**Background**

Golfers who walk the course want their clubs carried, but don't want to steer or push a heavy load for four hours. Our customer is a golf brand that sells through club shops and online and renegotiates our price every year. It wants a battery-powered, remote-controlled golf trolley that folds into a car boot. The trolley sits in the middle of its class. Cost counts in every piece, but a return in mid-season costs the brand more than it saves.

**Goals**

- Carry one bag, 230 mm across, of up to 30 kg.
- Climb a 20 % slope fully laden, and stand on it with the power off.
- Reach 8 km/h.
- Last 18 holes, about 8 km with 100 m of climbing, on one charge.
- Stop and stay put when the handset says so or its signal is lost.
- Roll by hand when the battery is flat.
- Open and fold without tools, from a single release.

**Constraints**

- Folded: at most 750 x 650 x 430 mm.
- Mass: at most 19 kg with the battery.
- Hand grips 800 to 1,000 mm above the ground in use.
- Locked open, the joint that carries the bag's upper support must hold 150 N m, and the one that carries the push handle 100 N m.
- Rain and hosing down: IPX5. No loose wires outside.
- The battery must suit the brand's charger for 21.6 V packs, and come out by hand.
- No single motor above 240 W peak, the limit of the brand's service bench.
- Volume: 20,000 a year.
- We are a plastics moulder that also assembles small electric vehicles. We can't weld structures, and final assembly is a hand line with screwdrivers and small presses.

# The design

**1. What the slope and the round ask**

I size at the limits: 30 kg of bag and 19 kg of trolley weigh 481 N. I take rolling drag on grass as 8 % of the weight. On a 20 % slope the pull is 94 + 38 = 132 N. On a wheel of 139.5 mm radius that is 18.4 N m in all. Level ground asks 5.4 N m.

**2. Two motors, and no steering gear**

- One motor of 240 W peak, geared for 8 km/h, gives 13.6 N m. That fails on the slope.
- So each rear wheel has its own motor, 120 W rated and 240 W peak, with a 20:1 planetary gearbox. The trolley steers by the difference of their speeds, over two free casters.
- Each wheel gets 120 W / 361 rad/s x 20 x 0.9 = 6 N m rated and 12 peak, against 9.2 on the slope and 2.7 on the level.
- At 3,450 / 20 = 172.5 rpm the speed is 9.1 km/h.
- Motors inside the wheels would put cables into wheels that should pull off. Mine lie inboard.
- Each 12 mm axle runs in two 6001 bearings, so the wheel's load passes by the gears. If the rear wheels carry everything, 240 N x 46 mm = 11 N m acts at the drive pin's hole. The section left there is about 65 mm³: 170 MPa, reversing with every turn. With the hole's notch effect, that is still to be checked against the hardened stainless steel's fatigue strength.

**3. Standing still without power**

Shorted windings only slow a trolley. A worm gear would hold it, but wastes battery all day. Each motor therefore has a spring-applied brake of 0.6 N m, 12 N m at the wheel, where the slope asks 6.6 N m. A lost signal, a fault or an empty pack drops both brakes.

That would also block hand rolling. So the axle has two grooves for the wheel's sprung catch. In the outer one, 7 mm further out, the wheel is off its drive pin and turns freely. The brake can't hold it there, so the manual has to warn of slopes.

**4. Getting a long trolley into 750 mm**

- A one-piece mast and handle would be 429 + 309 mm, plus 200 mm of console. It can't fit, so the handle folds back over the mast at a hinge barrel.
- A fixed front platform would reach 646 mm ahead of the rear axle. With the anti-tip wheel, which ends 223 mm behind it, that is 869 mm. So the platform, a moulded carrier with both casters, hangs down when folded.
- A separate lock for the carrier could be forgotten. Instead a steel link joins it to a crank on the mast's shaft as a parallelogram, and both turn through 92° together.
- With the casters lifted, the bag's 294 N x 0.133 m = 39 N m act on a 30 mm lever: 1.3 kN in the link. An 18 x 8 mm bar, 417 mm between pins, buckles at π²EI/L² = 9.2 kN.

**5. One release for three folds**

A second lever at the mast's foot would make the user stoop. The red slider on the cradle draws one bolt out of four notched discs, which frees cradle and handle. As the cradle swings, a cam in its right cheek pulls a Bowden cable that draws the mast's latch. The price is friction: the cable bends through 400° in all, and 36 N at the latch become about 72 N at the cam.

Both locks have 5° wedge flanks, which seat without play and go deeper as they wear.

**6. Holding 150 and 100 N m**

- The mast's latch acts 27.5 mm from the axis: 150 / 0.0275 = 5.5 kN, carried by ribs in the die-cast frame.
- The crank drives a hollow 22 mm aluminium hexagon. Its boss is 16 mm long, so the pressure at the flats' corners is 150 N m / (2 x 15 x 6.35²) = 124 MPa, and about 160 with the latch's side force. The shaft yields at 276.
- A plate of 8 mm without the boss would give 266 MPa from torque alone.
- Two oval legs, 20 x 36 x 2 mm, carry 75 N m each at about 55 MPa. They pass beside the battery, so the pack lifts straight out with the mast up.
- The handle's tube sees about 65 MPa at its rivet hole. The 6063-T6 of legs and handle yields at 170 at least.

**7. The bag**

It stands on the carrier between two hinged arms and leans on two hinged wings of the cradle, with elastic cords round it. The bag tries to spread the cradle, so each cheek has a loop of ribs inside. Each caster turns on a 10 mm shoulder screw, whose shoulder sits 12 mm deep in a steel insert, so the thread only clamps.

**8. Energy and water**

The round asks 99 Wh at the ground, about 165 Wh from the pack at 60 % efficiency. Eighteen cells hold just that. Twenty-four, six in series for 21.6 V and four in parallel, hold 220 Wh.

The controller lies under the pack on an aluminium spreader, in a gasketed box with grommets. The console's seam has a gasket and its floor drains. The console's cable runs through handle, barrel and left leg. The latch's cable runs in the right one.

**9. Making**

- **Loaded plastics (PA6-GF30, the mast sockets PA6-GF50):** moulded. At 20,000 a year tools pay, and they replace the welding we lack. Walls are mostly 2.5 to 3.5 mm with draft, and the casters' bearing seats are cut afterwards.
- **Covers (PC-ABS, ASA):** moulded, mostly in tools without slides.
- **Rear frame and bearing carriers (A380):** die-cast, then machined at the seats.
- **Crank, discs and lock bolt:** sintered and hardened, so hexagons and notches need no broaching.
- **Legs, handle, spine and hexagon shafts:** aluminium profile, sawn, two of them bent. Legs and handle are riveted to moulded ends.
- **Rear axles, the carrier's two pins and the latch bolt:** stainless steel, turned and ground.
- **Bought:** gear motors with brakes, cells, bearings, seals, plugs, screws, the charger's adapter lead. The cells' strips are spot-welded, for which a welder or a pack maker has yet to be found.

**10. Assembly and service**

1. Bolt spine and nose to the frame; fit linkage, mast shaft, latch and controller while it is open.
2. Fit deck and hood; bolt the drives in from the sides.
3. Screw the anti-tip wheel's post into the frame; add the battery, and the carrier with its casters.
4. Build handle, console, barrel and cradle as one unit.
5. Thread the cables, press on both legs, join the last plug, close pan and side covers.
6. Push on the wheels.

For service the wheels pull off by their catches. A drive comes out under its side cover by four screws, once the pan is off and its two plugs are parted.

**11. Check**

| Target | Verdict |
|---|---|
| 30 kg, 230 mm bag | To be tested: the cheeks carry a steady load and may creep apart, so their spread is to be worked out first |
| 20 % slope, climb | Torque met at peak, 12 against 9.2 N m, but above the rated 6, so for short climbs only, and how long the motors stand the heat is to be worked out; grip on wet grass to be tested |
| 20 % slope, hold | Brake torque met, 12 against 6.6 N m; tyre grip to be tested |
| 8 km/h | Met, 9.1 |
| 18 holes | To be tested; 220 against about 165 Wh, but in four hours the USB outlet's 10 W can take 40 of the 55 Wh to spare, and the draw of the brake coils must be added |
| Stop on command or lost signal | Brakes drop without power; to be tested with the handset, which isn't in the model yet |
| Rolls when flat | Met, by the outer groove |
| One release, no tools | Met: mast, handle and cradle follow the one slider; the cam's effort is to be tried by hand. A screw fixes the anti-tip post 40 mm out. A post that is drawn out 60 mm for use and pushed in to fold would need a pull pin of its own, and its wheel could be left in by mistake. The fixed one costs 40 mm of folded length and 20 mm of the wheel's reach, which is to be tried on the slope |
| Folded size | Met, 720 x 565 x 384 mm, or about 730 long over the elastic cord in front |
| Mass | 17.2 kg by calculation against 19, under a tenth to spare; not shown until a trolley is weighed |
| Grip height | Met, about 895 mm |
| 150 and 100 N m | Shaft flats and tubes met; the cast frame and both lock bolts are to be tested; the moulded mast sockets, at an estimated 93 MPa, are the thinnest margin and to be tested. PA6-GF30 would bear only 110, so they are of PA6-GF50, which bears about 150 MPa when moist, 1.6 times the 93; it shrinks less, so their grip on the shaft has to be tried by itself |
| IPX5 | To be tested; the sealing of motors and brakes, over a pan with drain holes, has to be specified |
| No loose wires outside | Met; both cables cross from the hood to the mast's foot behind the side covers |
| 21.6 V charger, pack out by hand | Voltage and removal met; the pack wakes only when its third contact is tied to plus, so it comes with an adapter lead for the charger that does this, and the charger is to be tested with it. A board that woke by voltage at its power contacts could stay on in the trolley after the switch is off |
| Motor limit | Met, 240 W peak each |
| Cost | Not costed; tools and bought parts must be priced before release |

One more trade-off: the crank needs 0.04 mm of play to slide over its shaft. When a large load reverses, the mast can move by 0.04 / 6.35 = 0.36°, and by up to 0.83° if the shaft is at the lower end of its h9 tolerance. Whether this wears the flats needs an endurance test.

design.py (build123d, millimetres) builds the pieces and their assembly, and ends with product, the parts list, where each made piece names the folder of its shop programs. Its other words: bodies: what moves as one, the first standing still; joins: how the copies of a body hold; joints: a tree, each at 0 in the pose drawn; stops: copies that meet at the end of a range; loops: pins that close a linkage; couples: gears, screws, belts and cables; followers: pushed along until they touch; rolls: how it runs on the floor; springs: their two ends; cables: drawn only; order: each copy with the way it comes from, and how far; show: about six seconds of the product at work; along: threaded on before the wire is fixed; yearly: how many are made in a year; spec: the ratings, loads, sizes and flows of such a product; drives: what moves each axis; tools: tool points with their payload. Part 1 of 5:

FILE: design.py
"""Folding remote-controlled golf trolley, standing folded. x runs across, y aft, z up; the rear axle is at y = 0."""
import functools
import itertools
import math

from build123d import *


# Outlines are lists of corners (u, v) or (u, v, radius): (y, z) across x, (x, z) across y, (x, y) across z.
WALL = 2.5
RIB_WALL = 3
DRAFT, LEAST_DRAFT = 0.7, 0.55
MOULDED_PLAY, MOULDED_PRESS = 0.15, 0.08
SEAT_D, STEM_SEAT_D, SEAT_STOCK = 22 - MOULDED_PRESS, 26 - MOULDED_PRESS, 0.72  # the casters' bearing seats are cut after moulding
LEAD_IN, WEDGE, WEDGE_SPARE = 0.5, 5, 0.7  # both locks seat on flanks that lock themselves, and go deeper as they wear

# ---- Axes
AXLE_Z = 139.5
AXLE = (0, AXLE_Z)
MAST_PIVOT = (-20, 204)
MAST_LENGTH, MAST_RISE = 429, 12.8
HANDLE_LENGTH, HANDLE_RISE = 309, 4.8
CONSOLE_DIP = 11.3
NOSE_PIVOT = (-437, 208)
THROW = (31, -30)  # of mast and carrier alike: the fold linkage is a parallelogram
MAST_OPEN, HANDLE_OPEN, CRADLE_OPEN = 92, 130, 202
CASTER_X, CASTER_Y, CASTER_Z = 104, -407, 21
CASTER_AXLE = (88, 82)
ARM_X, ARM_Y, ARM_Z, ARM_LEAN, ARM_SWEEP, ARM_RANGE = 56, -461.5, 163, 37, 10, [-10, 16.5]
WING_X, WING_HINGE, WING_TILT, WING_SPREAD, WING_RANGE = 71, (176, 8), 32, 47, [-70.5, 15]

# ---- Screws
PILOT = {2.9: 2.3, 3.5: 2.8, 4.2: 3.4}
CLEAR = {2.9: 3.2, 3: 3.4, 3.5: 3.9, 4: 4.5, 4.2: 4.6, 5: 5.5, 6: 6.6}
RIVET_HOLE, RIVET_GRIP, HINGE_HOLE, WAVE_T = 4.1, 5.4, 5.3, 0.5
TAP_DRILL, TAP_LEAD = {3: 2.5, 4: 3.3, 5: 4.2, 6: 5, 12: 10.2}, 3

# ---- Rear wheel; its z runs outward from the rim's inner edge
WHEEL_X, WHEEL_WIDTH, WHEEL_TURN, HUB_BACK = 209.5, 73, 5, 2
RIM = [(129.7, 0), (132.7, 0), (133.6, WHEEL_WIDTH), (130.1, WHEEL_WIDTH), (129.2, HUB_BACK)]
TREAD_BASE_R, TREAD_BLOCKS, TREAD_TURN = 136.5, 43, 2
TREAD_WAVE = [(5, 1.5), (7.4, 17), (4.4, 36), (7.4, 55), (5, 70)]
DISH = [(0, 21), (27, 21), (54, 23, 60), (96, 41, 120), (134, 56)]
SPOKES, SPOKE_ROOT, SPOKE_TIP, SPOKE_BLEND = 4, 14, 7.5, 46
TRIM_HEIGHT, TRIM_GAP, TRIM_PEGS = 3.4, (5, 2.3), [(0, 30), (-38.5, 46.5), (38.5, 46.5)]
HUB_CAP_D, HUB_CAP_PEGS = 49, [(-16, 0), (16, 0)]
DOG_SCREWS = [(sx * 14.5, sy * 14.5) for sx in (-1, 1) for sy in (-1, 1)]
DOG_BACK, DOG_END, CATCH_WIDTH, CATCH_T, CATCH_HEEL, CATCH_SEAT, CATCH_TRAVEL = -4.5, -13, 18, 4, -12, -24, 2
CATCH_LUG, CATCH_LUG_HALF, HUB_BUSH_D, HUB_BUSH_LENGTH = 2.5, 4, 16, 20

# ---- Drive; its z runs outward from the trolley's middle
MOTOR_D, MOTOR_BACK, MOTOR_FACE, GEARBOX_FACE, GEAR_RATIO = 56, 30, 80, 125, 20
BRAKE_D, BRAKE_BACK, BRAKE_FLAT, MOTOR_LEADS = 48, 16, 19, (6, -23)
GEARBOX_SCREWS = [(sx * 16.6, sy * 16.6) for sx in (-1, 1) for sy in (-1, 1)]
BELL_FOOT, BELL_FLANGE, BELL_WALL, BELL_END, BELL_FLAT = 62, 68, 130, 194, 34.1
BELL_SCREWS = [(sx * 33.5, sy * 20) for sx in (-1, 1) for sy in (-1, 1)]
BELL_POSTS, BELL_POST_TOP = [(-23.5, 0), (23.5, 0)], 184
AXLE_D, AXLE_BEARINGS, AXLE_COLLAR_D = 12, (144, 176), 16  # bearings 6001, 12 x 28 x 8
AXLE_START, AXLE_END, AXLE_FLAT, AXLE_FLAT_END, AXLE_PIN = 108, 233, 4.5, 130, 200
AXLE_GROOVE, AXLE_GROOVE_D, FREEWHEEL, AXLE_STEP = (207.2, 211.6), 10, 7, 195
AXLE_GROOVES = [AXLE_GROOVE, tuple(z + FREEWHEEL for z in AXLE_GROOVE)]  # in the outer one the wheel is off the drive pin, and rolls with the brake on
BELL_BORE, BELL_SEAT, BELL_THROAT, BELL_GROOVE, BELL_GROOVE_D = 28, 27.98, 22, (184, 185.3), 29.4  # circlip DIN 472 28 x 1.2

# ---- Frame and spine
HEX_AF, HEX_BORE, HEX_PORT, BUSH_D, BUSH_LENGTH = 22, 9, 8.5, 29, 14  # the hexagon is cold-drawn to h9
HEX_PLAY, HEX_CHAMFER, CRANK_SPOT, CRANK_SPOT_D = 0.04, 2.2, 1.5, 4.2
MAST_SHAFT_END, BARREL_SHAFT_END, BARREL_NOTCH, HEX_THREAD = 94, 57.6, (10, 2.5), 14
NOSE_SHAFT_THREAD, LINK_PIN_THREAD, LATCH_THREAD, PIN_PLAY = (6, 12), (3, 8), (3, 8), 0.04  # size, depth
CATCH_COIL, LATCH_COIL, BOLT_COIL = (0.5, 3.8), (1, 8), (0.6, 5)  # wire, outside
FRAME_BOX, FRAME_LOW, FRAME_MID, FRAME_TOP, FRAME_ROOF = (-42, 56), 100, 183, 224, 241
TRAY_PLAN = [(19, -330), (19, -262, 8), (52.5, -232, 8), (52.5, -58, 3), (59, -45.5), (59, -34)]
TRAY_SIDE = [(-331, 190), (-262, 176), (-238, 164), (-228, 150), (-37.2, 150), (-36.5, FRAME_MID), (-36.6, 184.3), (-223, 194.1), (-224, FRAME_ROOF), (-331, FRAME_ROOF)]
SPINE_HALF, SPINE_WALL, SPINE_LOW, SPINE_TOP, SPINE_ENDS = 22.7, 3, 186, 244, (-398, -263)
SPINE_SCREWS = [(sx * 9, y) for y in (-318, -276) for sx in (-1, 1)]
SPINE_COVER_SCREWS = [(-11, -345), (11, -345)]
NOSE_BOLTS = [(-386, 228), (-372, 201)]
BOARD_SCREWS = [(sx * 44, y) for y in (-172, -70) for sx in (-1, 1)]
SPREADER_T, SPREADER_TOP, BOARD_GAP, BOARD_T = 3, 150, 4, 1.6
CONTROLLER_SIZE, CONTROLLER_Y = (104, 116), -121
COVER_FLOOR, COVER_WALL, COVER_SEAT, WASHER_T, SEAL_T = 114, 1.5, 4, 0.8, 1
FOAM_T, FOAM_GAP = 3, 2  # gaskets, free and fitted
CONTROLLER_PLUGS = {"battery": (0, 51), "key": (-14, 51), "left motor": (-26, 51), "right motor": (26, 51), "left hall": (-46, -24), "right hall": (46, -24), "console": (-24, -52)}
CRANK_T, CRANK_HUB_R, CRANK_R, CRANK_NOTCH_R, CRANK_SCREW_TURN = 8, 24, 30, 25, 270 - MAST_RISE
CRANK_BOSS_D, CRANK_BOSS_LENGTH, CRANK_BOSS_FILLET = 32, 16, 1  # it stands out of both faces, and spreads the mast's torque along the shaft's flats
LINK_W, LINK_T, LINK_X, LINK_PIN_D, LINK_SPACERS, CRANK_STOP_Y = 18, 8, 4.3, 8, (11, 28), -55.1
LATCH_D, LATCH_LENGTH, LATCH_GUIDE, GUIDE_LOW, LATCH_RIB, LATCH_SPRING = 10, 31, 12, 195, (22, 28.5), 17
LATCH_TRAVEL, LATCH_TIP, LATCH_TANG, LATCH_FLAT, LATCH_PIN_D, LATCH_PIN, LATCH_PIN_Z = 6, 7, (8, 6.2), (3.9, 14.5), 3, (5.5, 17), 213  # tang and flat: across, long
POST_SIZE, POST_R, POST_ENDS, POST_SOCKET_END, POST_SCREW_Y, POST_SCREW_SEAT = 25, 3, (50, 175), 101.8, 94, 16.9
POST_BOLTS, TIP_WHEEL, TIP_WHEEL_D, TIP_PLATE_T = [(150, AXLE_Z), (166, AXLE_Z)], (191, 57), 64, 3
TIP_PLATE = [(142, 150, 5), (176, 150, 6), (204, 50, 10), (183, 42, 10), (142, 128, 8)]

# ---- Chassis covers
CREASE = [(-262, 167.4), (-66, 140), (100, 140)]
BELLY = [(57, -253, 166), (82, -206, 159.5), (101, -66, 140), (101, 64, 140), (80, 85, 140), (50, -160, 72), (74, -158, 72), (87, -138, 72), (99, -62, 72), (99, 40, 72), (78, 62, 72)]
BELLY_SCREWS = [(77, -161, 145), (80, -92, 134), (85, -47, 152), (72, 71, 186)]
DECK_SCREWS, DECK_SEAT, PAN_SCREWS = [(sx * 30, -236) for sx in (-1, 1)], 2, [(sx * 58, 31.5) for sx in (-1, 1)]  # they fix deck, hood and pan to the frame
FRAME_PILOT, FRAME_PILOT_DEPTH = 3, 9  # for ST3.5 in the casting
DRAINS, DRAIN_D = [(sx * 60, y) for y in (-140, 45) for sx in (-1, 1)], 6
DECK_HALF, DECK_ENDS = 57, (-245, -28)
SHOULDER = [(56, -245, 167.5), (61, -245, 165), (82, -206, 159.5), (101, -66, 140), (101, -55, 138.5), (56, -55, 165)]
HOOD_SIDE = [(-62, 140), (-62, 176.5, 4), (1.5, 176.5, 3), (2.7, 233.2), (7.2, 250, 2), (28, 251, 25), (62, 236, 25), (82, 200, 40), (85, 140)]
HOOD_HALF, HOOD_RIB = 101, (58, 71.4, 9, 12)
HOOD_HOLE, HOOD_HOLE_D = (81, 183), 10  # for the trunk and the latch's cable
HUMP = [(73.8, -49, 140), (72.6, -48, 227), (58, -30, 252), (60, 8, 254), (72.4, 0, 244), (70, 55, 236), (73.8, 62, 140)]
SIDE_COVER = [(-73, 84, 14), (-73, 234, 30), (-20, 234, 10), (50, 232, 30), (82, 190, 30), (85, 125, 30), (58, 72, 20), (-20, 72, 10)]
SIDE_COVER_X = (102.6, 108, 140, 186.5)
SPINE_COVER = [(-452, 32.5, 259), (-307, 32.5, 261), (-283, 47, 262.5), (-245.3, 57, 264)]
SPINE_COVER_SIDE = [(-443, 265), (-443, 256.5), (-415, 240, 20), (-378, 179), (-307, 169), (-245.4, 167.6), (-246.5, 270)]
NOSE_SEAM = [(-460, 170), (-367, 170), (-368, 218, 8), (-418, 256), (-418, 275), (-460, 275)]
BUMPER_Y, BUMPER_Z = -432, 259.4

# ---- Nose
NOSE_HALF, NOSE_BOSS, NOSE_BORE, NOSE_SHAFT_D, NOSE_SEATS = 19.6, 22.7, 14, 12, (21.3, -476.3)
NOSE_BLOCK = [(-474.5, 191, 2), (-461, 247, 16), (-430, 254, 10), (-402, 250, 3), (-402, 240.6), (-360, 240.6, 3), (-360, 189, 3), (-440, 189)]
NOSE_PLATE = [(-479, 190), (-464, 250.5, 20), (-441, 255.8)]
NOSE_SKIRT = [(-441, 249), (-452, 246, 2), (-453, 235, 3), (-463, 234, 2), (-473.5, 190)]
NOSE_SIDE_SCREW, NOSE_FRONT_SCREWS = (-457, 240), [(-14.5, 198), (14.5, 198)]

# ---- Battery; its frame lies in the middle of the deck's rim
BATTERY_AT, BATTERY_TILT, TUB_DEPTH = (0, -135, 243.7), 3, 54
BATTERY_RIM = [(40, -108, 3), (56, -92, 4), (56, 106, 3)]
TUB_PLAN = [(53, -82, 6), (53, 82, 6)]
TUB_BEAD, TUB_BEAD_HALF = [(52, -4.1), (54.3, -5.42), (54.3, -6.2), (52, -14)], 30  # ramped both ways, so that a hand pulls the pack out
BATTERY_LID = [*((x, y, FOAM_GAP) for x, y, _ in BATTERY_RIM), (39.5, -107.5, 10), (55.6, -70, 9), (55.4, 105.5, 19), (33, -60, 26), (27, 100, 32)]
BATTERY_GRIP = [(43, -60, 8), (43, 40, 8), (70, 44), (70, -64)]
BATTERY_SCREWS = [(sx * 45.5, y) for y in (-73, 73) for sx in (-1, 1)]
CELL_PITCH, CELL_BAY, CELL_ROWS, CELL_COLUMNS, CELL_Y, CELL_FOOT, CELL_LENGTH, STRIP_T = 19.4, 18.8, 6, 4, -6, -49.7, 65, 0.3  # 18650 cells, 6S4P
BMS_SIZE, BMS_AT, BMS_SCREWS = (60, 66), (0, 50, 20), [(sx * 24, sy * 27) for sx in (-1, 1) for sy in (-1, 1)]
BMS_PADS = {"cells plus": (15, 27), "plus": (5, 27), "minus": (-5, 27), "cells minus": (-15, 27), "key": (25, 9), "sense": (0, -29)}
THERMISTOR_AT = (-8, -28)
HOLDER_HALF, HOLDER_HEIGHTS = [n * CELL_PITCH / 2 + 0.8 for n in (CELL_COLUMNS, CELL_ROWS)], (4, 39.5)
CELL_TOP, CELL_COVER_T, CELL_SQUEEZE = CELL_FOOT + CELL_LENGTH + STRIP_T, 1, 0.2
SIDE_RIBS, END_RIBS, RIB_TOP, LID_RIB = (-42, -6, 30), (0, 29), -2.5, (30.6, 32.4, -58, 46)  # they hold the block of cells
CONTACT_AT, CONTACT_SIZE, PLUG_SEAT, PLUG_EAR = (-22, 66), (28, 12), -58.24, 2.5
PLUG_SCREWS = [(CONTACT_AT[0], CONTACT_AT[1] + s * 10.5) for s in (-1, 1)]

# ---- Mast; its frame lies in the pivot, the barrel toward -y
TUBE_W, TUBE_H, TUBE_WALL, TUBE_R, TUBE_X, TUBE_Z = 20, 36, 2, 9, 87.5, -10
TUBE_FOOT, TUBE_STRAIGHTS, TUBE_BENDS = -88, (110, 12, 50), ((11, 250), (5, 400))  # bends: inward, then upward
SPIGOT_LENGTH, SPIGOT_RIVETS, SPIGOT_CHANNEL, SPIGOT_CABLE = 44, [(14, 6.5), (34, 6.5)], (-11.2, 0.5), -3.5
SOCKET_HUB_D, SOCKET_NECK = 34, [(0, -18.5, 18.5), (-32, -24.4, 28), (-50, -24.4, 28), (-84, -24.4, 6.3)]
KNUCKLE_FACE, KNUCKLE_INSIDE, KNUCKLE_NECK = 65.5, 48.6, [(0, -18.8, 18.8), (-30, -18.6, 19.5), (-62, -22, 21)]
BARREL_R, RING_SEAMS, CAP_SCREW_R, CAP_SCREW_TURN, CAP_SCREWS = 30, (22, 39.3, 57.3), 25.3, 28, 5
NECK_ROOT, NECK_FLOOR, ROOT_SLOT, SHEATH_STOP = -8, 5, (4.7, 11, 14.9), -22  # the necks' bays end well behind their spigots
SOCKET_WAY, WRAP_R = [(-18, -6, 1), (-18, 6, 1), (-45, 15.5, 20), (-95, 15.5), (-95, 7.7), (-48, 7.7, 12)], 21.5  # leads a cable under the hub
SOCKET_BAYS = [[(-32.6, -20.5, 1), (-32.6, -3.6, 1), (-77, 0.4, 1), (-77, -20.7, 1)], [(-32.6, 0, 1), (-32.6, 24.1, 1), (-48.8, 24.1), (-81, 4.4, 1.5)]]  # the rib between them bridges the cable's way
CAP_TAIL = [(8, 28.9), (44, 9, 9), (50, -6, 9), (47, -22, 8), (8, -28.9)]

# ---- Barrel lock, upper cradle; their frame lies in the barrel
DISC_R, DISC_STOP_R, DISC_T, DISC_NOTCH_R, DISC_PEG_R, DISC_PEG_D, DISC_PEG_ANGLES = 25.5, 27.2, 4, 19.5, 20.3, 7, (5, 140, 184, 228, 272, 316)
STOP_PIN_ANGLE, STOP_PIN_D, STOP_PIN_ENDS, SLEEVE_D = 72, 5, (1.7, 31.7), 32.4
MAST_DISC_X, DISC_BOSS_D, DISC_HUB, DISC_BOSS_FILLET = RING_SEAMS[0] + DISC_T + 1.9, 31.5, 10, 0.6  # the boss spreads the handle's torque along the shaft's flats
SLEEVE_START = MAST_DISC_X + DISC_HUB + 0.2
BOLT_ANGLE, BOLT_T, BOLT_TRAVEL, BOLT_SPRING_X, BOLT_SPRING_FOOT, BOLT_SPRING_SEAT, BOLT_TIP = 35, 5, 6.5, 28, 56.5, 74.5, 4
BOLT_HALF = [(22.4, 48, 3), (22.4, DISC_NOTCH_R), (32.1, DISC_NOTCH_R), (32.1, 36, 1), (38.8, 36, 1), (38.8, 59, 1)]
SLIDER_TURN, SLIDER_HALF, SLIDER_NOSE, SLIDER_TAIL, SLIDER_NIPPLE, SLIDER_REACH = -7, 3, (23, 27.2), (37, 45), (55.5, 41), (50.5, 52.2)
CAM_DWELL, CAM_HOLLOW, CAM_RAMP_R, CAM_RAMP = 33, 62, 37.2, 45  # half the angles of dwell and hollow; the ramps' radius and angle
RELEASE_SIDE, RELEASE_SCREWS = [(49, 2.5), (53, 19, 3), (65, 16, 15), (76, 8, 3), (76.3, 2.5)], [(-10, 54.5), (10, 54.5)]
CHEEK_TOP = [(-14, 24), (20, 42.8, 40), (50, 47.9, 60), (98, 46.4, 20), (130, 24, 25)]
CHEEK_END = [(-13, 22), (-13, 18), (-2, 18), (-2, -18), (-13, -18), (-13, -21.5)]  # about the wing's hinge
CHEEK_BOTTOM = [(150, -17, 20), (99, -5, 30), (44, 10, 30), (22, 4)]
CHEEK_INSIDE = [(39.6, -40), (39.6, 116, 40), (63, 172, 20), (66, 195)]
CHEEK_OUTSIDE = [(84, 195), (84, 152, 15), (72, 126, 25), (46, 92, 20), (46, -40)]
CHEEK_PANELS = [[(0, 28.5), (20.5, 39.8, 30), (50, 45, 50), (92, 43.7, 1), (94, -0.5, 1), (44.5, 13, 30), (20, 8)], [(97, 42.5, 1), (129, 21.3, 25), (150, 17, 2), (169, -13.3, 2), (150, -14, 20), (99, -2, 1)]]
CHEEK_WINDOW = [(108, -2, 1), (121, 9, 6), (141, 0, 1), (122, -6, 10)]
CHEEK_RIB = [(99.2, -3.7), (102.4, -4.6), (121, 11.8, 1), (119.3, 13.7, 1)]
CHEEK_TRUSS = [(29, 10), (166, 10), (166, 13.5), (128, 13.5), (127, 21.3, 2), (94, 34), (60, 38.3), (27, 15)]  # ribs on the inside, against the bag's spreading
TRUSS_BAY = [(61.5, 34.7, 1), (93.5, 30.4, 1), (124, 18.8, 1), (124.6, 13.5, 1), (30.8, 13.5, 0.8)]
TRUSS_PLAN = [(70, 26), (30, 26), (22.5, 45), (22.5, 120), (61, 168), (70, 168)]
COVER_TOP = [(-3, 33.5), (20, 46, 43), (50, 51, 63), (98, 49.5)]
COVER_SCREWS, TAB_EYE = [(43.4, 12, 36), (20, 90, 44)], (88, -31, 8)
COVER_SLOT = [(-20, 21, 17), (20, 21, 17), (20, 70, 5), (-20, 70, 5)]
WING_LENGTH, WING_HALF, WING_EAR, WING_FACE, WING_SEAT = 80, 26, 19.5, -10, 23
CORD_D, CORD_HALF, CORD_FLARE, CORD_REACH, CLIP_AT = 6.5, 16.5, 12, 76, 37
CORD_RIB = (21, 24)  # the knots bear on it
WING_POCKET = [(-6.6, -6.4, 5), (6.6, -6.4, 5), (6.6, 23, 1.2), (-6.6, 3, 5)]
PAD_SIZE, PAD_PEG, WING_PAD_AT, ARM_PAD_AT = (30, 44), 11, 48, -48

# ---- Handle and console; the console's frame lies in the head
HANDLE_W, HANDLE_H, HANDLE_R, HANDLE_ENDS, HUB_MOUTH, HEAD_MOUTH = 35, 32, 13, (30, 284), 74, -72
HANDLE_RIVETS, HEAD_R, HEAD_HALF = (58, 258), 24, 21.2
HUB_RIB, PEG_CORE = 4.4, 2.8  # each of the discs' pegs is hollow, and stands on a rib from the hub's sleeve to its rim
LUG_R, LUG_HALF, MOUNT_END, MOUNT_SEAT, CONSOLE_FLOOR = 27, 45, 69, 61, -31
SLEEVE_NOTCH, CONSOLE_WALLS = {1: 15, -1: -25}, {1: 20, -1: 94}
TAIL_END, TAIL_LOW, TAIL_TOP, TAIL_SCREWS = 53, -14, -9.2, [(-14, 46), (14, 46)]
CONSOLE_HOOD = [(45, 6, 0), (74, 74, 0), (74, 90, 0), (44, 7, 27), (61, 46, 57), (71, 78, 42), (72.5, 84, 30)]
CONSOLE_RECESS = [(52, 42, 54.5), (38, 14, 26), (38, 8, 29), (52, 38, 58)]
CONSOLE_BOX = [(74, 76, 0), (74, 200, 0), (73, 76, 32), (73, 144, 47), (73, 164, 39)]
CONSOLE_BASE = [(45, 6, 0), (74, 74, 0), (74, 200, 0), (44.5, 7, -26), (73, 74, -31), (73, 150, -31), (73.5, 196, -8)]
CONSOLE_SCREWS, CONSOLE_SEAT = [(sx * x, y) for x, y in ((40, 42), (62, 160)) for sx in (-1, 1)], 20
DISPLAY_EDGE, DISPLAY_SLOPE, DISPLAY_SIZE = (46, 57), 25.1, (124, 28)
CONSOLE_BOARD_SIZE, CONSOLE_BOARD_AT, CONSOLE_BOARD_SCREWS = (84, 60), (0, 120, 14), [(sx * 36, sy * 24) for sx in (-1, 1) for sy in (-1, 1)]
CONSOLE_PLUGS = {"trunk": (16, -25), "display": (-16, -25), "outlet": (2, 25), "power": (16, 26), "left grip": (35, 0), "right grip": (-35, 0)}
KNOB_Y, KNOB_SEAT, OUTLET_AT = 112, 34, (0, 135)
KNOB_GLAND, GLAND_D, WELL_DRAIN = (29.6, 31.7), 9.3, 83  # for an O-ring 7 x 1.5
POWER_AT, POWER_SEAT, POWER_D, POWER_TRAVEL = (30, 174), 17, 12, 1.5
SEAM_START, SEAM_GAP, CONSOLE_DRAINS = 28, 2.2, [(-12, 97), (12, 97)]
BAR_AT, BAR_DROOP, BAR_D, BAR_WALL, BAR_CORNER, BAR_SWEEP, BAR_BEND_R, BAR_END, BAR_SCREW_X = (105, -18), 7, 19, 2, 54, 31, 40, 146, 38
BAR_PAD, SADDLE_T, BAR_LEAD_HOLE = 1.8, 3, 9
BAR_SEAT, BAR_SEAT_RIBS, BAR_BOSS_TOP = [(-13, -12), (26, -12), (26, -9), (14, 3.5), (-13, 3.5)], (-5, 5), -24  # about the bar's axis and its bolts
GRIP_ENDS, GRIP_RIBS, BUTTON_X, BUTTON_RISE, BUTTON_TRAVEL, SWITCH_D = (66, 174), 24, 86, 24, 1, 8
GRIP_SCREW_X, GRIP_SEAT, GRIP_PILOT = 119, 12, 2.4
FAIRING_ROOT = [(-41, -14, 3), (-41, 14, 3), (-12, 32, 6), (30, 22, 6), (30, -11, 6), (-8, -15, 6)]
FAIRING_NECK = [(-16.5, -9, 6), (-16.5, 10, 6), (0, 19, 8), (16.5, 10, 8), (16.5, -16.5, 10), (-7, -16.5, 8)]

# ---- Front carrier
CARRIER_HALF = [(124, 0, 4), (124, 30, 6), (40, 49, 10), (40, 151)]
CARRIER_FACE = [(-434, -1), (-443, 28, 100), (-457, 68, 70), (-446, 110, 100), (-428, 146, 30), (-428, 170)]
CARRIER_SLOT = [(-12, 24, 11), (12, 24, 11), (12, 122, 11), (-12, 122, 11)]
CARRIER_CHEEK = [(-479, 176), (-477, 187), (-464.5, 242, 31), (-421, 242, 26), (-388, 168, 4), (-400, 151), (-430, 150)]
CHEEK_GAP, CHEEK_FACE, SLOT_BEVEL = 24, 33, 2.5
SADDLE = [(-481, 169, 160), (-452, 153, 147), (-428, 146.4, 141.5)]
PIVOT_COVER = [(-475, 188, 4), (-464, 240, 29), (-423, 240, 23), (-392, 174, 5), (-425, 164, 6)]
ARM_FACE = -5
ARM_PROFILE = [(-9.5, 9.5, 9), (9.5, 9.5, 9), (15.5, -25, 60), (12.5, -70, 80), (5.5, -96, 3), (ARM_FACE, -96, 3), (ARM_FACE, -24), (-9.5, -7, 9)]
ARM_HALF, ARM_EAR, ARM_SEAT, HOOK_AT, HOOK_EYE = 19, 12.6, 16.2, (0.5, -3, -91), -47
ARM_LUG = [(45, 151.5), (56, 149.4), (62, 155, 6), (65, 161.5), (72, 162.5, 1), (60, 173, 10), (45, 178.2)]
SADDLE_BAYS = [(-477.6, -474.1), (-471.1, -463), (-460, -451.9), (-448.9, -441), (-438, -431.4)]
CARRIER_STEM_SEAT, STEM, STEM_BOSS_D, INSERT_D, INSERT_LENGTH = 12, (CASTER_X, CASTER_Z), 24, 16, 26
CARRIER_RELIEF = [(-400, 53), (-440, 53, 4), (-447, 72, 40), (-438, 108, 60), (-424, 134, 4), (-400, 134)]
BEAM_RIBS = [[(CASTER_X, 33), STEM, (114, 2)], [STEM, (89, 2), (67, 41), (46, 2)], [(38.5, 2), (38.5, 52)], [(31, 2), (9, 26)], [(13, 89.5), (38, 89.5)]]  # the diagonals take the casters' twist
CHEEK_STAY = (26, 30.5, 89, 149)  # a rib that carries each cheek on into the upright

# ---- Caster; its frame lies on the stem, at the beam's rear face
FORK_SIDE = [(0, 30), (0, -17), (26, -17, 5), (47, 17), (100, 67, 14), (108, 84, 14), (106, 108, 4), (22, 54)]
FORK_OUTSIDE, FORK_RAKE = [(26, 17, 3), (49, 48, 4), (49, 200)], 0.45  # at the stem's height; the front leans forward by the rake
FORK_INSIDE = [(19, 14, 2), (31, 28, 2), (31, 125)]
STEM_BEARINGS, STEM_BEARING_W, FORK_BOSS_D = (2, 30), 8, 31.2  # bearings 6000, 10 x 26 x 8
TYRE_R, TYRE_HALF, HUB_R, HUB_HALF, HUB_SPOKES, HUB_TURN, TYRE_GROOVES, FORK_SEAT = 76, 28, 47, 23.5, 5, 30, (4.5, 13), 40


# ---- Features
def turn(point, angle):
    c, s = math.cos(math.radians(angle)), math.sin(math.radians(angle))
    return (point[0] * c - point[1] * s, point[0] * s + point[1] * c, *point[2:])


def moved(points, du=0, dv=0):
    return [(p[0] + du, p[1] + dv, *p[2:]) for p in points]


def both(half):
    """A whole outline from its half at u > 0."""
    return [*half, *((-p[0], *p[1:]) for p in reversed(half))]


def oblong(u0, u1, v0, v1, r=0):
    return [(u0, v0, r), (u1, v0, r), (u1, v1, r), (u0, v1, r)]


def hexagon(across_flats):
    return [turn((across_flats / math.sqrt(3), 0), 60 * k) for k in range(6)]


def place(axis, u, v, h):
    return Vector(*{"x": (h, u, v), "y": (u, h, v), "z": (u, v, h)}[axis])


def path(points, inset=0):
    """The straights (two points) and arcs (three, and the centre) of an outline, moved inward by inset."""
    tips, n = [Vector(p[0], p[1]) for p in points], len(points)
    hand = math.copysign(1, sum(tips[k - 1].cross(tips[k]).Z for k in range(n)))
    ways = [(tips[(k + 1) % n] - tips[k]).normalized() for k in range(n)]
    bends = [math.atan2(ways[k - 1].cross(ways[k]).Z, ways[k - 1].dot(ways[k])) for k in range(n)]
    radii = [p[2] if len(p) > 2 else 0 for p in points]
    legs = [r * math.tan(abs(b) / 2) for r, b in zip(radii, bends)]
    room = [min(1, 0.98 * (tips[(k + 1) % n] - tips[k]).length / max(legs[k] + legs[(k + 1) % n], 1e-9)) for k in range(n)]
    knees = []
    for k in range(n):
        a, b = (Vector(-w.Y, w.X) for w in (ways[k - 1], ways[k]))
        tip, side = tips[k] + (a + b) * (hand * inset / (1 + a.dot(b))), math.copysign(1, bends[k])
        if not radii[k] or abs(bends[k]) < 1e-3:
            knees.append((tip,))
            continue
        r = max(radii[k] * min(room[k - 1], room[k]) - inset * side * hand, 0.3)
        leg = r * math.tan(abs(bends[k]) / 2)
        centre = tip - ways[k - 1] * leg + a * (side * r)
        knees.append((tip - ways[k - 1] * leg, centre + (tip - centre).normalized() * r, centre, tip + ways[k] * leg))
    parts = []
    for k, knee in enumerate(knees):
        if len(knee) > 1:
            parts.append((knee[0], knee[1], knee[3], knee[2]))
        parts.append((knee[-1], knees[(k + 1) % n][0]))
    return parts


def edge_of(part):
    return Edge.make_line(*part) if len(part) == 2 else Edge.make_three_point_arc(*part[:3])


def sketch(points, axis="z", h=0, inset=0):
    return Face(Wire([edge_of([place(axis, p.X, p.Y, h) for p in part]) for part in path(points, inset)]))


def slab(axis, points, h0, h1, inset=0):
    """An outline, extruded square."""
    return Solid.extrude(sketch(points, axis, h0, inset), place(axis, 0, 0, h1 - h0))


def lofted(axis, *sections):
    """A ruled loft through sections (height, outline, inset); planes and cones stay true planes and cones."""
    rings = [[[place(axis, p.X, p.Y, h) for p in part] for part in path(points, inset)] for h, points, inset in sections]
    faces = [Face(Wire([edge_of(part) for part in ring])) for ring in (rings[0], rings[-1])]
    along = place(axis, 0, 0, 1)
    for a, b in (pair for low, high in zip(rings, rings[1:]) for pair in zip(low, high)):
        if len(a) == 2 and abs((a[1] - a[0]).cross(b[0] - a[0]).normalized().dot(b[1] - a[0])) < 1e-7:
            faces.append(Face(Wire.make_polygon([a[0], a[1], b[1], b[0]])))
        elif len(a) == 4 and (b[3] - a[3]).cross(along).length < 1e-7 and (a[0] - a[3]).get_angle(b[0] - b[3]) + (a[2] - a[3]).get_angle(b[2] - b[3]) < 1e-5:
            spin = (a[0] - a[3]).cross(a[1] - a[3])
            faces.append(Face.revolve(Edge.make_line(a[0], b[0]), 2 * (a[0] - a[3]).get_angle(a[1] - a[3]), Axis(a[3], spin)))
        else:
            faces.append(Face.make_surface_from_curves(edge_of(a), edge_of(b)))
    return Solid(Shell(faces))


def lean(depth, draft=DRAFT):
    return abs(depth) * math.tan(math.radians(draft))


def drafted(axis, points, wide, *ends, inset=0, draft=DRAFT):
    """An outline that lies at the height wide and narrows by its draft toward one end or two."""
    return lofted(axis, *((h, points, inset + lean(h - wide, draft)) for h in sorted((wide, *ends))))


def spun(profile, axis="z", at=(0, 0)):
    """A profile (radius, height), revolved."""
    section = Face(Wire([edge_of([place(axis, at[0] + p.X, at[1], p.Y) for p in part]) for part in path(profile)]))
    return Solid.revolve(section, 360, Axis(place(axis, *at, 0), place(axis, 0, 0, 1)))


def rod(axis, at, h0, h1, d):
    return Solid.make_cylinder(d / 2, abs(h1 - h0), Plane(place(axis, *at[:2], min(h0, h1)), z_dir=place(axis, 0, 0, 1)))


def cone(axis, at, root, tip, d, draft=DRAFT):
    """A boss or cored hole of diameter d at its tip, wider by its draft toward the root."""
    return spun([(0, root), (d / 2 + lean(tip - root, draft), root), (d / 2, tip), (0, tip)], axis, at[:2])


def cored(axis, at, mouth, floor, d):
    """A moulded hole with the least draft, d across 4 below its mouth."""
    return cone(axis, at, mouth, floor, d - 2 * lean(abs(floor - mouth) - 4, LEAST_DRAFT), LEAST_DRAFT)


def drilled(axis, at, mouth, floor, d):
    """A blind hole that ends in the drill's point."""
    return spun([(0, mouth), (d / 2, mouth), (d / 2, floor), (0, floor + math.copysign(0.3 * d, floor - mouth))], axis, at[:2])


def lead_in(axis, outline, mouth, way, land=0):
    """The chamfer at the mouth of a hole that runs on that way; a sintered one ends in a land."""
    return lofted(axis, *sorted([(mouth, outline, -LEAD_IN - land), (mouth + way * (LEAD_IN + 0.1 * (not land)), outline, -land or 0.1)]))


def block(x0, x1, y0, y1, z0, z1):
    return Solid.make_box(x1 - x0, y1 - y0, z1 - z0, Plane((x0, y0, z0)))


def faceted(half, inset=0, round_by=0, open_to=0):
    """The convex body through corners and their mirror images in x; open_to 1 or -1 runs it on 40 upward or downward."""
    points = [Vector(s * x, y, z) for x, y, z in half for s in (1, -1)]
    planes = {}
    for a, b, c in itertools.combinations(points, 3):
        if (normal := (b - a).cross(c - a)).length > 1:
            for way in (normal.normalized(), -normal.normalized()):
                if all((p - a).dot(way) < 1e-6 for p in points) and way.Z * open_to < 0.005:
                    planes[tuple(round(v, 4) for v in way)] = Plane(a - way * (inset + round_by), z_dir=way)
    heights = [p.Z for p in points]
    body = block(-300, 300, -600, 600, min(heights) - 40, max(heights) + 40)
    for plane in planes.values():
        body = body.split(plane, Keep.BOTTOM)
    return body.offset_3d([], round_by).solid() if round_by else body


def sides(*solids):
    """The solids and their mirror images in x."""
    return [*solids, *(solid.mirror(Plane.YZ) for solid in solids)]


def around(count, *solids):
    return [solid.rotate(Axis.Z, 360 * k / count) for k in range(count) for solid in solids]


def cut(*solids):
    add(list(solids), mode=Mode.SUBTRACT)


def keep(solid):
    add(solid, mode=Mode.INTERSECT)


def plain(*solids, less=()):
    """A piece of few features: what stands, less what is taken away."""
    with BuildPart() as piece:
        add(list(solids))
        if less:
            cut(*less)
    return piece.part


def seat(point, way=(0, 0, 1)):
    """The place of a part whose z points the given way."""
    return Location(Plane(point, z_dir=way))


def across(side, u=0, v=0, x=0):
    """The place of a part whose z points outward on that side, and whose y points up."""
    return Location(Plane((side * x, u, v), x_dir=(0, side, 0), z_dir=(side, 0, 0)))


# ---- Frames of the links
MAST = Pos(0, *MAST_PIVOT) * Rot(-MAST_RISE, 0, 0)
BARREL = Pos((MAST * Pos(0, -MAST_LENGTH, 0)).position)
HANDLE = BARREL * Rot(HANDLE_RISE, 0, 0)
HEAD = HANDLE * Pos(0, HANDLE_LENGTH, 0)
CONSOLE = Pos(HEAD.position) * Rot(-CONSOLE_DIP, 0, 0)
BATTERY = Pos(BATTERY_AT) * Rot(-BATTERY_TILT, 0, 0)
TAIL = HEAD.inverse() * CONSOLE
BOLT = Rot(BOLT_ANGLE, 0, 0)
YOKE = Pos(0, *WING_HINGE) * Rot(WING_TILT, 0, 0)
DISPLAY = Pos(0, *DISPLAY_EDGE) * Rot(-DISPLAY_SLOPE, 0, 0) * Pos(0, 17.7, 0)
(SPLAY, SPLAY_R), (SAG, SAG_R) = TUBE_BENDS
TUBE_RUNS = [Pos(TUBE_X, TUBE_FOOT, TUBE_Z)]
TUBE_RUNS.append(TUBE_RUNS[0] * Pos(-SPLAY_R, -TUBE_STRAIGHTS[0], 0) * Rot(0, 0, -SPLAY) * Pos(SPLAY_R, 0, 0))
TUBE_RUNS.append(TUBE_RUNS[1] * Pos(0, -TUBE_STRAIGHTS[1], SAG_R) * Rot(-SAG, 0, 0) * Pos(0, 0, -SAG_R))
TUBE_ENDS = [TUBE_RUNS[0] * Rot(180, 0, 0), TUBE_RUNS[2] * Pos(0, -TUBE_STRAIGHTS[2], 0)]
KNUCKLE_TUBE = Pos(0, MAST_LENGTH, 0) * TUBE_ENDS[1]
SLIDER = Rot(SLIDER_TURN, 0, 0)
CORD = Pos(-1, WING_LENGTH + 4, 0) * Rot(0, 0, -CORD_FLARE)
BAR = Pos(0, *BAR_AT) * Rot(-BAR_DROOP, 0, 0)
BAR_LEG = BAR * Pos(BAR_CORNER, 0, 0) * Rot(0, 0, BAR_SWEEP)
REAR_PIN, FRONT_PIN = moved([MAST_PIVOT, NOSE_PIVOT], *THROW)
LINK_LENGTH = math.dist(REAR_PIN, FRONT_PIN)
CAP_HOLES = [turn((CAP_SCREW_R, 0), CAP_SCREW_TURN + 360 * k / CAP_SCREWS) for k in range(CAP_SCREWS)]
HEX_PORTS = [(-HEX_PORT, 0), (HEX_PORT, 0)]
CELLS = [((i - (CELL_COLUMNS - 1) / 2) * CELL_PITCH, (j - (CELL_ROWS - 1) / 2) * CELL_PITCH) for j in range(CELL_ROWS) for i in range(CELL_COLUMNS)]
BUTTON_DOWN = [k // CELL_COLUMNS % 2 == 0 for k in range(len(CELLS))]  # so the front end strip is the pack's minus, and the rear one its plus


# ---- Rear wheel
def dish(rise, floor):
    return spun([*moved(DISH, 0, rise), (DISH[-1][0], floor), (0, floor)])


def star(root, tip, reach, blend):
    """The outline of the four spokes: half widths root and tip, blended into each other at the hub."""
    return [turn(p, 45 + 360 * k / SPOKES) for k in range(SPOKES) for p in ((reach, -tip), (reach, tip), (root, root, blend))]


def wheel_moulding():
    with BuildPart() as wheel:
        add(drafted("z", star(SPOKE_ROOT, SPOKE_TIP, 131.5, SPOKE_BLEND), HUB_BACK, 60))
        keep(dish(0, 0))
        hollow = drafted("z", star(SPOKE_ROOT, SPOKE_TIP + 0.1, 131.7, SPOKE_BLEND), HUB_BACK - 1, 60, inset=2.8) & dish(-RIB_WALL, 0)
        cut(hollow)
        add(spun(RIM))
        add([cone("z", (0, 0), 19, HUB_BACK, HUB_BUSH_D + 8), *(cone("z", p, 19, HUB_BACK, 8.4) for p in DOG_SCREWS)])
        cut(cone("z", (0, 0), 22, HUB_BACK, HUB_BUSH_D - 1, LEAST_DRAFT), *(cored("z", p, HUB_BACK, 16, PILOT[4.2]) for p in DOG_SCREWS))
        cut(*around(SPOKES, *(rod("z", p, 10, 60, 3) for p in TRIM_PEGS)), *(rod("z", p, 10, 30, 4) for p in HUB_CAP_PEGS))
    return wheel.part


def make_rear_wheel():
    return plain(wheel_moulding(), less=[rod("z", (0, 0), 0, 30, HUB_BUSH_D)])


def make_tread():
    def wave(radius, grow):
        flanks = [[Vector(radius, s * (w + grow), z) for w, z in TREAD_WAVE] for s in (1, -1)]
        return Wire([*(Edge.make_spline(f) for f in flanks), *(Edge.make_line(a, b) for a, b in ((flanks[0][k], flanks[1][k]) for k in (0, -1)))])

    crown = spun([(134, 1), (TREAD_BASE_R, 1), (AXLE_Z, 4, 3), (AXLE_Z, WHEEL_WIDTH - 6, 3), (TREAD_BASE_R, WHEEL_WIDTH - 3.5), (134, WHEEL_WIDTH - 3.5)])
    lug = Solid.make_loft([wave(TREAD_BASE_R - 0.6, 1.65), wave(AXLE_Z + 0.4, -0.85)], ruled=True).rotate(Axis.Z, 90) & crown
    with BuildPart() as tread:
        add(spun([RIM[1], (TREAD_BASE_R, 0), (TREAD_BASE_R, WHEEL_WIDTH), RIM[2]]))
        add(around(TREAD_BLOCKS, lug.rotate(Axis.Z, TREAD_TURN)))
    return tread.part


def make_spoke_trim():
    """The bright band round one window between two spokes."""
    outer, inner = star(SPOKE_ROOT - 0.2, SPOKE_TIP - 0.5, 128.5, SPOKE_BLEND), star(*TRIM_GAP, 128.5, SPOKE_BLEND + 4)
    band = [(*inner[1], 1.5), inner[2], (*inner[3], 1.5), (*outer[3], 1.5), outer[2], (*outer[1], 1.5)]
    with BuildPart() as trim:
        add(drafted("z", band, 19, 62, inset=-0.05, draft=LEAST_DRAFT))
        keep(dish(TRIM_HEIGHT, 0))
        cut(dish(0.02, -1))
        add([cone("z", p, z + 1.5, z - 5, 2.7, LEAST_DRAFT) for p, z in zip(TRIM_PEGS, (21.5, 26, 26))])
    return trim.part


def make_hub_cap():
    floor, r = DISH[0][1], HUB_CAP_D / 2
    with BuildPart() as cap:
        add(spun([(0, floor + 7), (r - 4, floor + 7, 1), (r - 2.5, floor + 4.5), (r - 0.2, floor + 4, 1), (r, floor), (r - 2, floor), (r - 2.3, floor + 2), (r - 6, floor + 4.5), (0, floor + 4.5)]))
        add([peg for p in HUB_CAP_PEGS for peg in (rod("z", p, floor - 4, floor, 3.8), cone("z", p, floor + 5, floor, 5, 2))])
    return cap.part

def dog_casting():
    """Takes the axle's cross pin in its slot, and shuts the catch in by its lugs"""
    with BuildPart() as dog:
        add([cone("z", (0, 0), HUB_BACK, DOG_BACK, 55, 2), cone("z", (0, 0), DOG_BACK, DOG_END, 26, 2)])
        stop, half = CATCH_HEEL - CATCH_TRAVEL - 0.1, CATCH_WIDTH / 2 + 0.3
        back, front = -CATCH_LUG_HALF - CATCH_TRAVEL - 0.5, CATCH_LUG_HALF + 0.5
        cut(drafted("z", both([(2.3, CATCH_SEAT - 0.1, 0.5), (2.3, stop, 0.5), (half, stop, 0.8), (half, back), (half + CATCH_LUG, back, 0.5), (half + CATCH_LUG, front, 0.5), (half, front), (half, 40)]), HUB_BACK, HUB_BACK - CATCH_T - 0.2, draft=2))
        cut(cone("z", (0, 0), DOG_END, HUB_BACK, AXLE_D - 1.2, 1), drafted("z", oblong(-20, 20, -2.8, 2.8), DOG_END, DOG_END + 6.2, draft=2))
        cut(*(cone("z", p, DOG_BACK, HUB_BACK, CLEAR[4.2], 2) for p in DOG_SCREWS))
    return dog.part


def make_drive_dog():
    """Its reamed bore and the wheel's bush are lined up on a mandrel as its screws go in."""
    return plain(dog_casting(), less=[rod("z", (0, 0), DOG_END, HUB_BACK, AXLE_D)])


def make_wheel_catch():
    """A press on its red end, as far as the dog's stop, lifts the rim of its slot 1 clear of the axle."""
    top, half = HUB_BACK - 0.1, CATCH_WIDTH / 2
    with BuildPart() as catch:
        lug = [(half, -CATCH_LUG_HALF), (half + CATCH_LUG, -CATCH_LUG_HALF, 0.6), (half + CATCH_LUG, CATCH_LUG_HALF, 0.6), (half, CATCH_LUG_HALF)]
        add(drafted("z", both([(half, CATCH_HEEL, 1), *lug, (half, 30, 3), (7, 42, 5)]), top, top - CATCH_T))
        r = AXLE_D / 2 + 0.2
        cut(drafted("z", oblong(-r, r, -AXLE_GROOVE_D / 2, r + 1.2 + CATCH_TRAVEL, 6), top - CATCH_T, top, inset=-lean(CATCH_T, 3), draft=3))
    return catch.part


# ---- Drive
def make_stub_axle():
    r, (inner, outer) = AXLE_D / 2, AXLE_BEARINGS
    with BuildPart() as axle:
        add(spun([(0, AXLE_START), (r - 0.5, AXLE_START), (r, AXLE_START + 0.5), (r, inner + 8), (AXLE_COLLAR_D / 2, inner + 8), (AXLE_COLLAR_D / 2, outer), (r, outer), (r, AXLE_STEP), (r - PIN_PLAY / 2, AXLE_STEP), (r - PIN_PLAY / 2, AXLE_END - 1), (r - 1, AXLE_END), (0, AXLE_END)]))
        cut(*(spun(oblong(AXLE_GROOVE_D / 2, AXLE_D, *groove)) for groove in AXLE_GROOVES))
        cut(block(-AXLE_D, AXLE_D, AXLE_FLAT, AXLE_D, AXLE_START, AXLE_FLAT_END), rod("x", (0, AXLE_PIN), -AXLE_D, AXLE_D, 5))
    return axle.part


def bell_casting():
    with BuildPart() as bell:
        add(spun([(30, BELL_FOOT), (44, BELL_FOOT), (43.8, BELL_FLANGE, 1), (33.5, BELL_FLANGE, 1), (32.3, BELL_WALL, 2), (18.8, BELL_WALL, 1), (17.5, BELL_END), (0, BELL_END), (0, GEARBOX_FACE), (28.6, GEARBOX_FACE)]))
        add([drafted("z", oblong(-26, 26, -2.6, 2.6), BELL_WALL - 1, BELL_POST_TOP, draft=1), *(cone("z", p, BELL_WALL - 1, BELL_POST_TOP, 7.5, 1) for p in BELL_POSTS)])
        cut(*(cone("z", p, BELL_FLANGE + 1, BELL_FOOT, CLEAR[5], 2) for p in BELL_SCREWS), *(cone("z", p, BELL_WALL + 1, GEARBOX_FACE, CLEAR[4], 2) for p in GEARBOX_SCREWS))
        cut(*(cone("z", p, BELL_POST_TOP, BELL_POST_TOP - 10, 2.8, 1) for p in BELL_POSTS))
        keep(drafted("z", oblong(-43, 43, -60, 60), BELL_FOOT, BELL_END))
        cut(*(drafted("z", oblong(-60, 60, *sorted((s * BELL_FLAT, s * 60))), BELL_FLANGE + 1, BELL_FOOT, inset=-0.15, draft=1) for s in (-1, 1)))
        cut(cone("z", (0, 0), BELL_END, AXLE_BEARINGS[0] + 0.5, BELL_BORE - 2.4, 1), cone("z", (0, 0), GEARBOX_FACE, AXLE_BEARINGS[0] + 0.5, BELL_THROAT - 1.6, 1.4))
    return bell.part


def make_bearing_carrier():
    with BuildPart() as carrier:
        add(bell_casting())
        cut(spun([(0, GEARBOX_FACE - 1), (BELL_THROAT / 2, GEARBOX_FACE - 1), (BELL_THROAT / 2, AXLE_BEARINGS[0]), (BELL_SEAT / 2, AXLE_BEARINGS[0]), (BELL_SEAT / 2, BELL_END - 0.5), (BELL_SEAT / 2 + 0.5, BELL_END), (0, BELL_END)]))
        cut(rod("z", (0, 0), *BELL_GROOVE, BELL_GROOVE_D))
    return carrier.part


def make_motor_case():
    shell = spun([(4, MOTOR_BACK), (MOTOR_D / 2, MOTOR_BACK, 2), (MOTOR_D / 2, MOTOR_FACE), (4, MOTOR_FACE), (4, MOTOR_FACE - 6), (15.5, MOTOR_FACE - 6), (15.5, MOTOR_BACK + 6), (4, MOTOR_BACK + 6)])
    return plain(shell)


def make_motor_brake():
    """Its springs hold the rotor unless its coil has current; the motor's leads pass its flat."""
    return plain(rod("z", (0, 0), BRAKE_BACK, MOTOR_BACK, BRAKE_D), less=[rod("z", (0, 0), BRAKE_BACK + 1, MOTOR_BACK, 8), block(-30, 30, -30, -BRAKE_FLAT, 0, MOTOR_BACK)])


def make_motor_rotor():
    return plain(rod("z", (0, 0), BRAKE_BACK + 2, MOTOR_FACE + 12, 7.9), rod("z", (0, 0), MOTOR_BACK + 6.1, MOTOR_FACE - 6.1, 30), rod("z", (0, 0), MOTOR_FACE + 1, MOTOR_FACE + 12, 11))


def make_gearbox_case():
    shell = spun([(23, MOTOR_FACE), (MOTOR_D / 2, MOTOR_FACE), (MOTOR_D / 2, GEARBOX_FACE, 0.5), (BELL_THROAT / 2 - 0.02, GEARBOX_FACE), (BELL_THROAT / 2 - 0.02, GEARBOX_FACE + 3), (9, GEARBOX_FACE + 3), (9, GEARBOX_FACE - 12), (23, GEARBOX_FACE - 12)])
    return plain(shell, less=[rod("z", p, GEARBOX_FACE - 10, GEARBOX_FACE, 4) for p in GEARBOX_SCREWS])


def make_gearbox_output():
    """The planet carriers, with a hollow D-bore for the axle."""
    socket = rod("z", (0, 0), AXLE_START - 1, GEARBOX_FACE + 3, AXLE_D + 0.04) - block(-9, 9, AXLE_FLAT + 0.02, 9, 0, 200)
    return plain(rod("z", (0, 0), MOTOR_FACE + 0.1, GEARBOX_FACE - 12.1, 45), rod("z", (0, 0), MOTOR_FACE + 20, GEARBOX_FACE + 3, 17.9), less=[socket, rod("z", (0, 0), MOTOR_FACE, MOTOR_FACE + 12.5, 11.4)])


# ---- Frame, spine and fold linkage
def drive_openings():
    return [cone("x", AXLE, BELL_FOOT, 45, MOTOR_D + 1.5, 2), cone("x", MAST_PIVOT, BELL_FLANGE, 50, BUSH_D - 1.6, 1)]


def rear_openings():
    return [cone("y", (0, MAST_PIVOT[1]), FRAME_BOX[1], LATCH_GUIDE, 8.2, 1), drafted("y", oblong(-13.3, 13.3, AXLE_Z - 13.3, AXLE_Z + 13.3, 2), POST_SOCKET_END, FRAME_BOX[1] - 12, draft=0.6)]


def frame_casting():
    front, back = FRAME_BOX
    tray_room = [(-340, 140), (-41.3, 140), (-42, 180.5), (-227, 190.3), (-228, 237), (-340, 237)]
    room_plan = [(15, -340), (15, -260, 8), (48.5, -230, 6), (48.5, -56, 3), (55, -45), (55, -30)]
    with BuildPart() as frame:
        add(drafted("z", both(TRAY_PLAN), 150, 242, draft=1) & slab("x", TRAY_SIDE, -70, 70))
        cut(drafted("z", both(room_plan), 149, 240, draft=1) & slab("x", tray_room, -70, 70))
        web = oblong(BELL_FOOT - 5.5, BELL_FOOT + 9, front, back + 9)
        ribs = [oblong(53, BELL_FOOT + 9, y - (9 if y > 0 else 5), y + 5, 2) for y in sorted({p[0] for p in BELL_SCREWS})]
        add(sides(*(drafted("z", plan, FRAME_MID, FRAME_LOW, top) & block(0, BELL_FOOT, -99, back, 0, 300) for plan, top in [(web, FRAME_TOP), *((rib, FRAME_MID + 2) for rib in ribs)])))
        add(drafted("z", oblong(-60, 60, back - 5, back + 9), FRAME_MID, AXLE_Z - 17, FRAME_TOP) & block(-99, 99, 0, back, 0, 300))
        guide = [drafted("z", oblong(-9, 9, LATCH_GUIDE, back - 1, 1), GUIDE_LOW, 213, draft=1), drafted("z", oblong(-2.8, 2.8, LATCH_GUIDE + 0.6, back - 2), GUIDE_LOW, 187, FRAME_TOP - 1, draft=1)]
        feet = [drafted("z", oblong(-9, 9, y0, y1), GUIDE_LOW, 172, draft=1) for y0, y1 in ((LATCH_RIB[0] - 0.5, LATCH_RIB[1] + 0.5), (back - 5.5, back - 2))]
        add([*guide, *feet, drafted("z", oblong(-60, 60, *LATCH_RIB), FRAME_MID, 168, FRAME_TOP - 0.5, draft=1)])  # they carry the latch bolt's 5.5 kN
        add(drafted("y", oblong(-17.5, 17.5, AXLE_Z - 17.5, AXLE_Z + 17.5, 4), back - 1, POST_SOCKET_END, draft=1))
        add(sides(cone("x", MAST_PIVOT, BELL_FOOT - 1, BELL_FLANGE, 36, 2)))
        add([cone("z", p, 239, 224, 12, 1.5) for p in SPINE_SCREWS])
        add(sides(*(drafted("z", oblong(x - 4.6, x + 7.5, y - 4.5, y + 4.5, 3), 183.5 - 0.05 * (y + 70), SPREADER_TOP) for x, y in BOARD_SCREWS if x > 0)))
        cut(*(cone("z", p, 242, 224, 3.6, 1.5) for p in SPINE_SCREWS), *rear_openings(), *sides(*drive_openings()))
        cut(drafted("z", [(-9, -30), (-9, CRANK_STOP_Y - 0.5, 2), (2.5, CRANK_STOP_Y - 0.5), (2.5, -150, 2), (LINK_X + LINK_T + 3.9, -150, 2), (LINK_X + LINK_T + 3.9, -30)], 149, 195, draft=1))
        cut(BATTERY * drafted("z", contact_outline(), -TUB_DEPTH + 1, -TUB_DEPTH - 6, inset=-0.3, draft=1))
    return frame.part


def make_rear_frame():
    with BuildPart() as frame:
        add(frame_casting())
        cut(*sides(*(rod("x", (u, AXLE_Z + v), 45, BELL_FOOT, 5) for u, v in BELL_SCREWS)))
        cut(*(rod("z", p, 220, 242, 6) for p in SPINE_SCREWS), *(tapped_hole(p, SPREADER_TOP, 4, 14) for p in BOARD_SCREWS))
        cut(rod("y", (0, MAST_PIVOT[1]), 5, 60, LATCH_D + 0.1), rod("y", (0, MAST_PIVOT[1]), FRAME_BOX[1] - 12, 60, 12), rod("z", (0, POST_SCREW_Y), 100, 180, CLEAR[5]))
        cut(*(BATTERY * rod("z", p, PLUG_SEAT - 1, -TUB_DEPTH + 1, 3) for p in PLUG_SCREWS))
        cut(rod("x", MAST_PIVOT, -BELL_FLANGE, BELL_FLANGE, BUSH_D), rod("z", LATCH_PIN, GUIDE_LOW, LATCH_PIN_Z, LATCH_PIN_D))
        cut(*(drilled("z", p, FRAME_ROOF, FRAME_ROOF - FRAME_PILOT_DEPTH, FRAME_PILOT) for p in DECK_SCREWS), *(drilled("z", p, FRAME_LOW, FRAME_LOW + FRAME_PILOT_DEPTH, FRAME_PILOT) for p in PAN_SCREWS))
    return frame.part


def tapped_hole(at, start, d, depth, way=1):
    """A blind thread along z, with the drill's lead beyond it."""
    core = TAP_DRILL[d] / 2
    return spun([(r, start + way * h) for r, h in ((0, 0), (d / 2, 0), (d / 2, depth), (core, depth), (core, depth + TAP_LEAD), (0, depth + TAP_LEAD + 0.6 * core))], "z", at)


SPINE_SECTION = both([(SPINE_HALF - SPINE_WALL, SPINE_TOP - SPINE_WALL), (SPINE_HALF - SPINE_WALL, SPINE_LOW), (SPINE_HALF, SPINE_LOW), (SPINE_HALF, SPINE_TOP - 1), (SPINE_HALF - 1, SPINE_TOP)])


def make_spine():
    holes = [*(rod("z", p, 235, 250, CLEAR[6]) for p in SPINE_SCREWS), *(rod("z", p, 235, 250, CLEAR[3.5]) for p in SPINE_COVER_SCREWS), *(rod("x", p, -30, 30, CLEAR[5]) for p in NOSE_BOLTS)]
    return plain(slab("y", SPINE_SECTION, *SPINE_ENDS), less=holes)


def nose_moulding():
    pocket = [(-471, 194, 2), (-458.5, 244.5, 13), (-430, 251, 8), (-405, 247.5, 1), (-405, 237.6, 2), (-363, 237.6, 1), (-363, 192, 1), (-440, 192)]
    with BuildPart() as nose:
        add(drafted("x", NOSE_BLOCK, 0, -NOSE_HALF, NOSE_HALF))
        cut(*sides(drafted("x", pocket, NOSE_HALF + 0.1, 1.5)))
        add(sides(cone("x", NOSE_PIVOT, 1, NOSE_BOSS, 21), cone("x", NOSE_SIDE_SCREW, 1, NOSE_HALF, 5.8), *(cone("x", p, 1, NOSE_HALF, 11.5) for p in NOSE_BOLTS)))
        add([drafted("x", rib, 0, -NOSE_HALF, NOSE_HALF) for rib in (oblong(BUMPER_Y - 3, BUMPER_Y + 3, 236, 252), oblong(-472, -460, 195.3, 200.7), oblong(-407, -404.5, 190, 240), oblong(BUMPER_Y - 1.3, BUMPER_Y + 1.3, 216, 237))])
        keep(drafted("x", NOSE_BLOCK, 0, -NOSE_BOSS, NOSE_BOSS))
        cut(*sides(cone("x", NOSE_PIVOT, NOSE_BOSS, 0, NOSE_BORE - 1.2), *(cone("x", p, NOSE_HALF, 0, 5.2) for p in NOSE_BOLTS), cored("x", NOSE_SIDE_SCREW, NOSE_HALF, 1, PILOT[2.9])))
        cut(cored("z", (0, BUMPER_Y), 255, 240, PILOT[3.5]), *(cored("y", p, -474, -463, PILOT[2.9]) for p in (*NOSE_FRONT_SCREWS, (0, NOSE_FRONT_SCREWS[0][1]))))  # the middle hole thins the rib
    return nose.part


def make_nose_block():
    return plain(nose_moulding(), less=[rod("x", NOSE_PIVOT, -NOSE_BOSS, NOSE_BOSS, NOSE_BORE)])


def tapped_pin(d, thread, depth):
    """A shaft between the carrier's cheeks, tapped at both ends."""
    r = (d - PIN_PLAY) / 2
    bar = spun([(0, -CHEEK_FACE), (r - 0.5, -CHEEK_FACE), (r, 0.5 - CHEEK_FACE), (r, CHEEK_FACE - 0.5), (r - 0.5, CHEEK_FACE), (0, CHEEK_FACE)])
    return plain(bar, less=[tapped_hole((0, 0), -s * CHEEK_FACE, thread, depth, s) for s in (1, -1)])


def make_nose_shaft():
    return tapped_pin(NOSE_SHAFT_D, *NOSE_SHAFT_THREAD)


def make_link_pin():
    return tapped_pin(LINK_PIN_D, *LINK_PIN_THREAD)
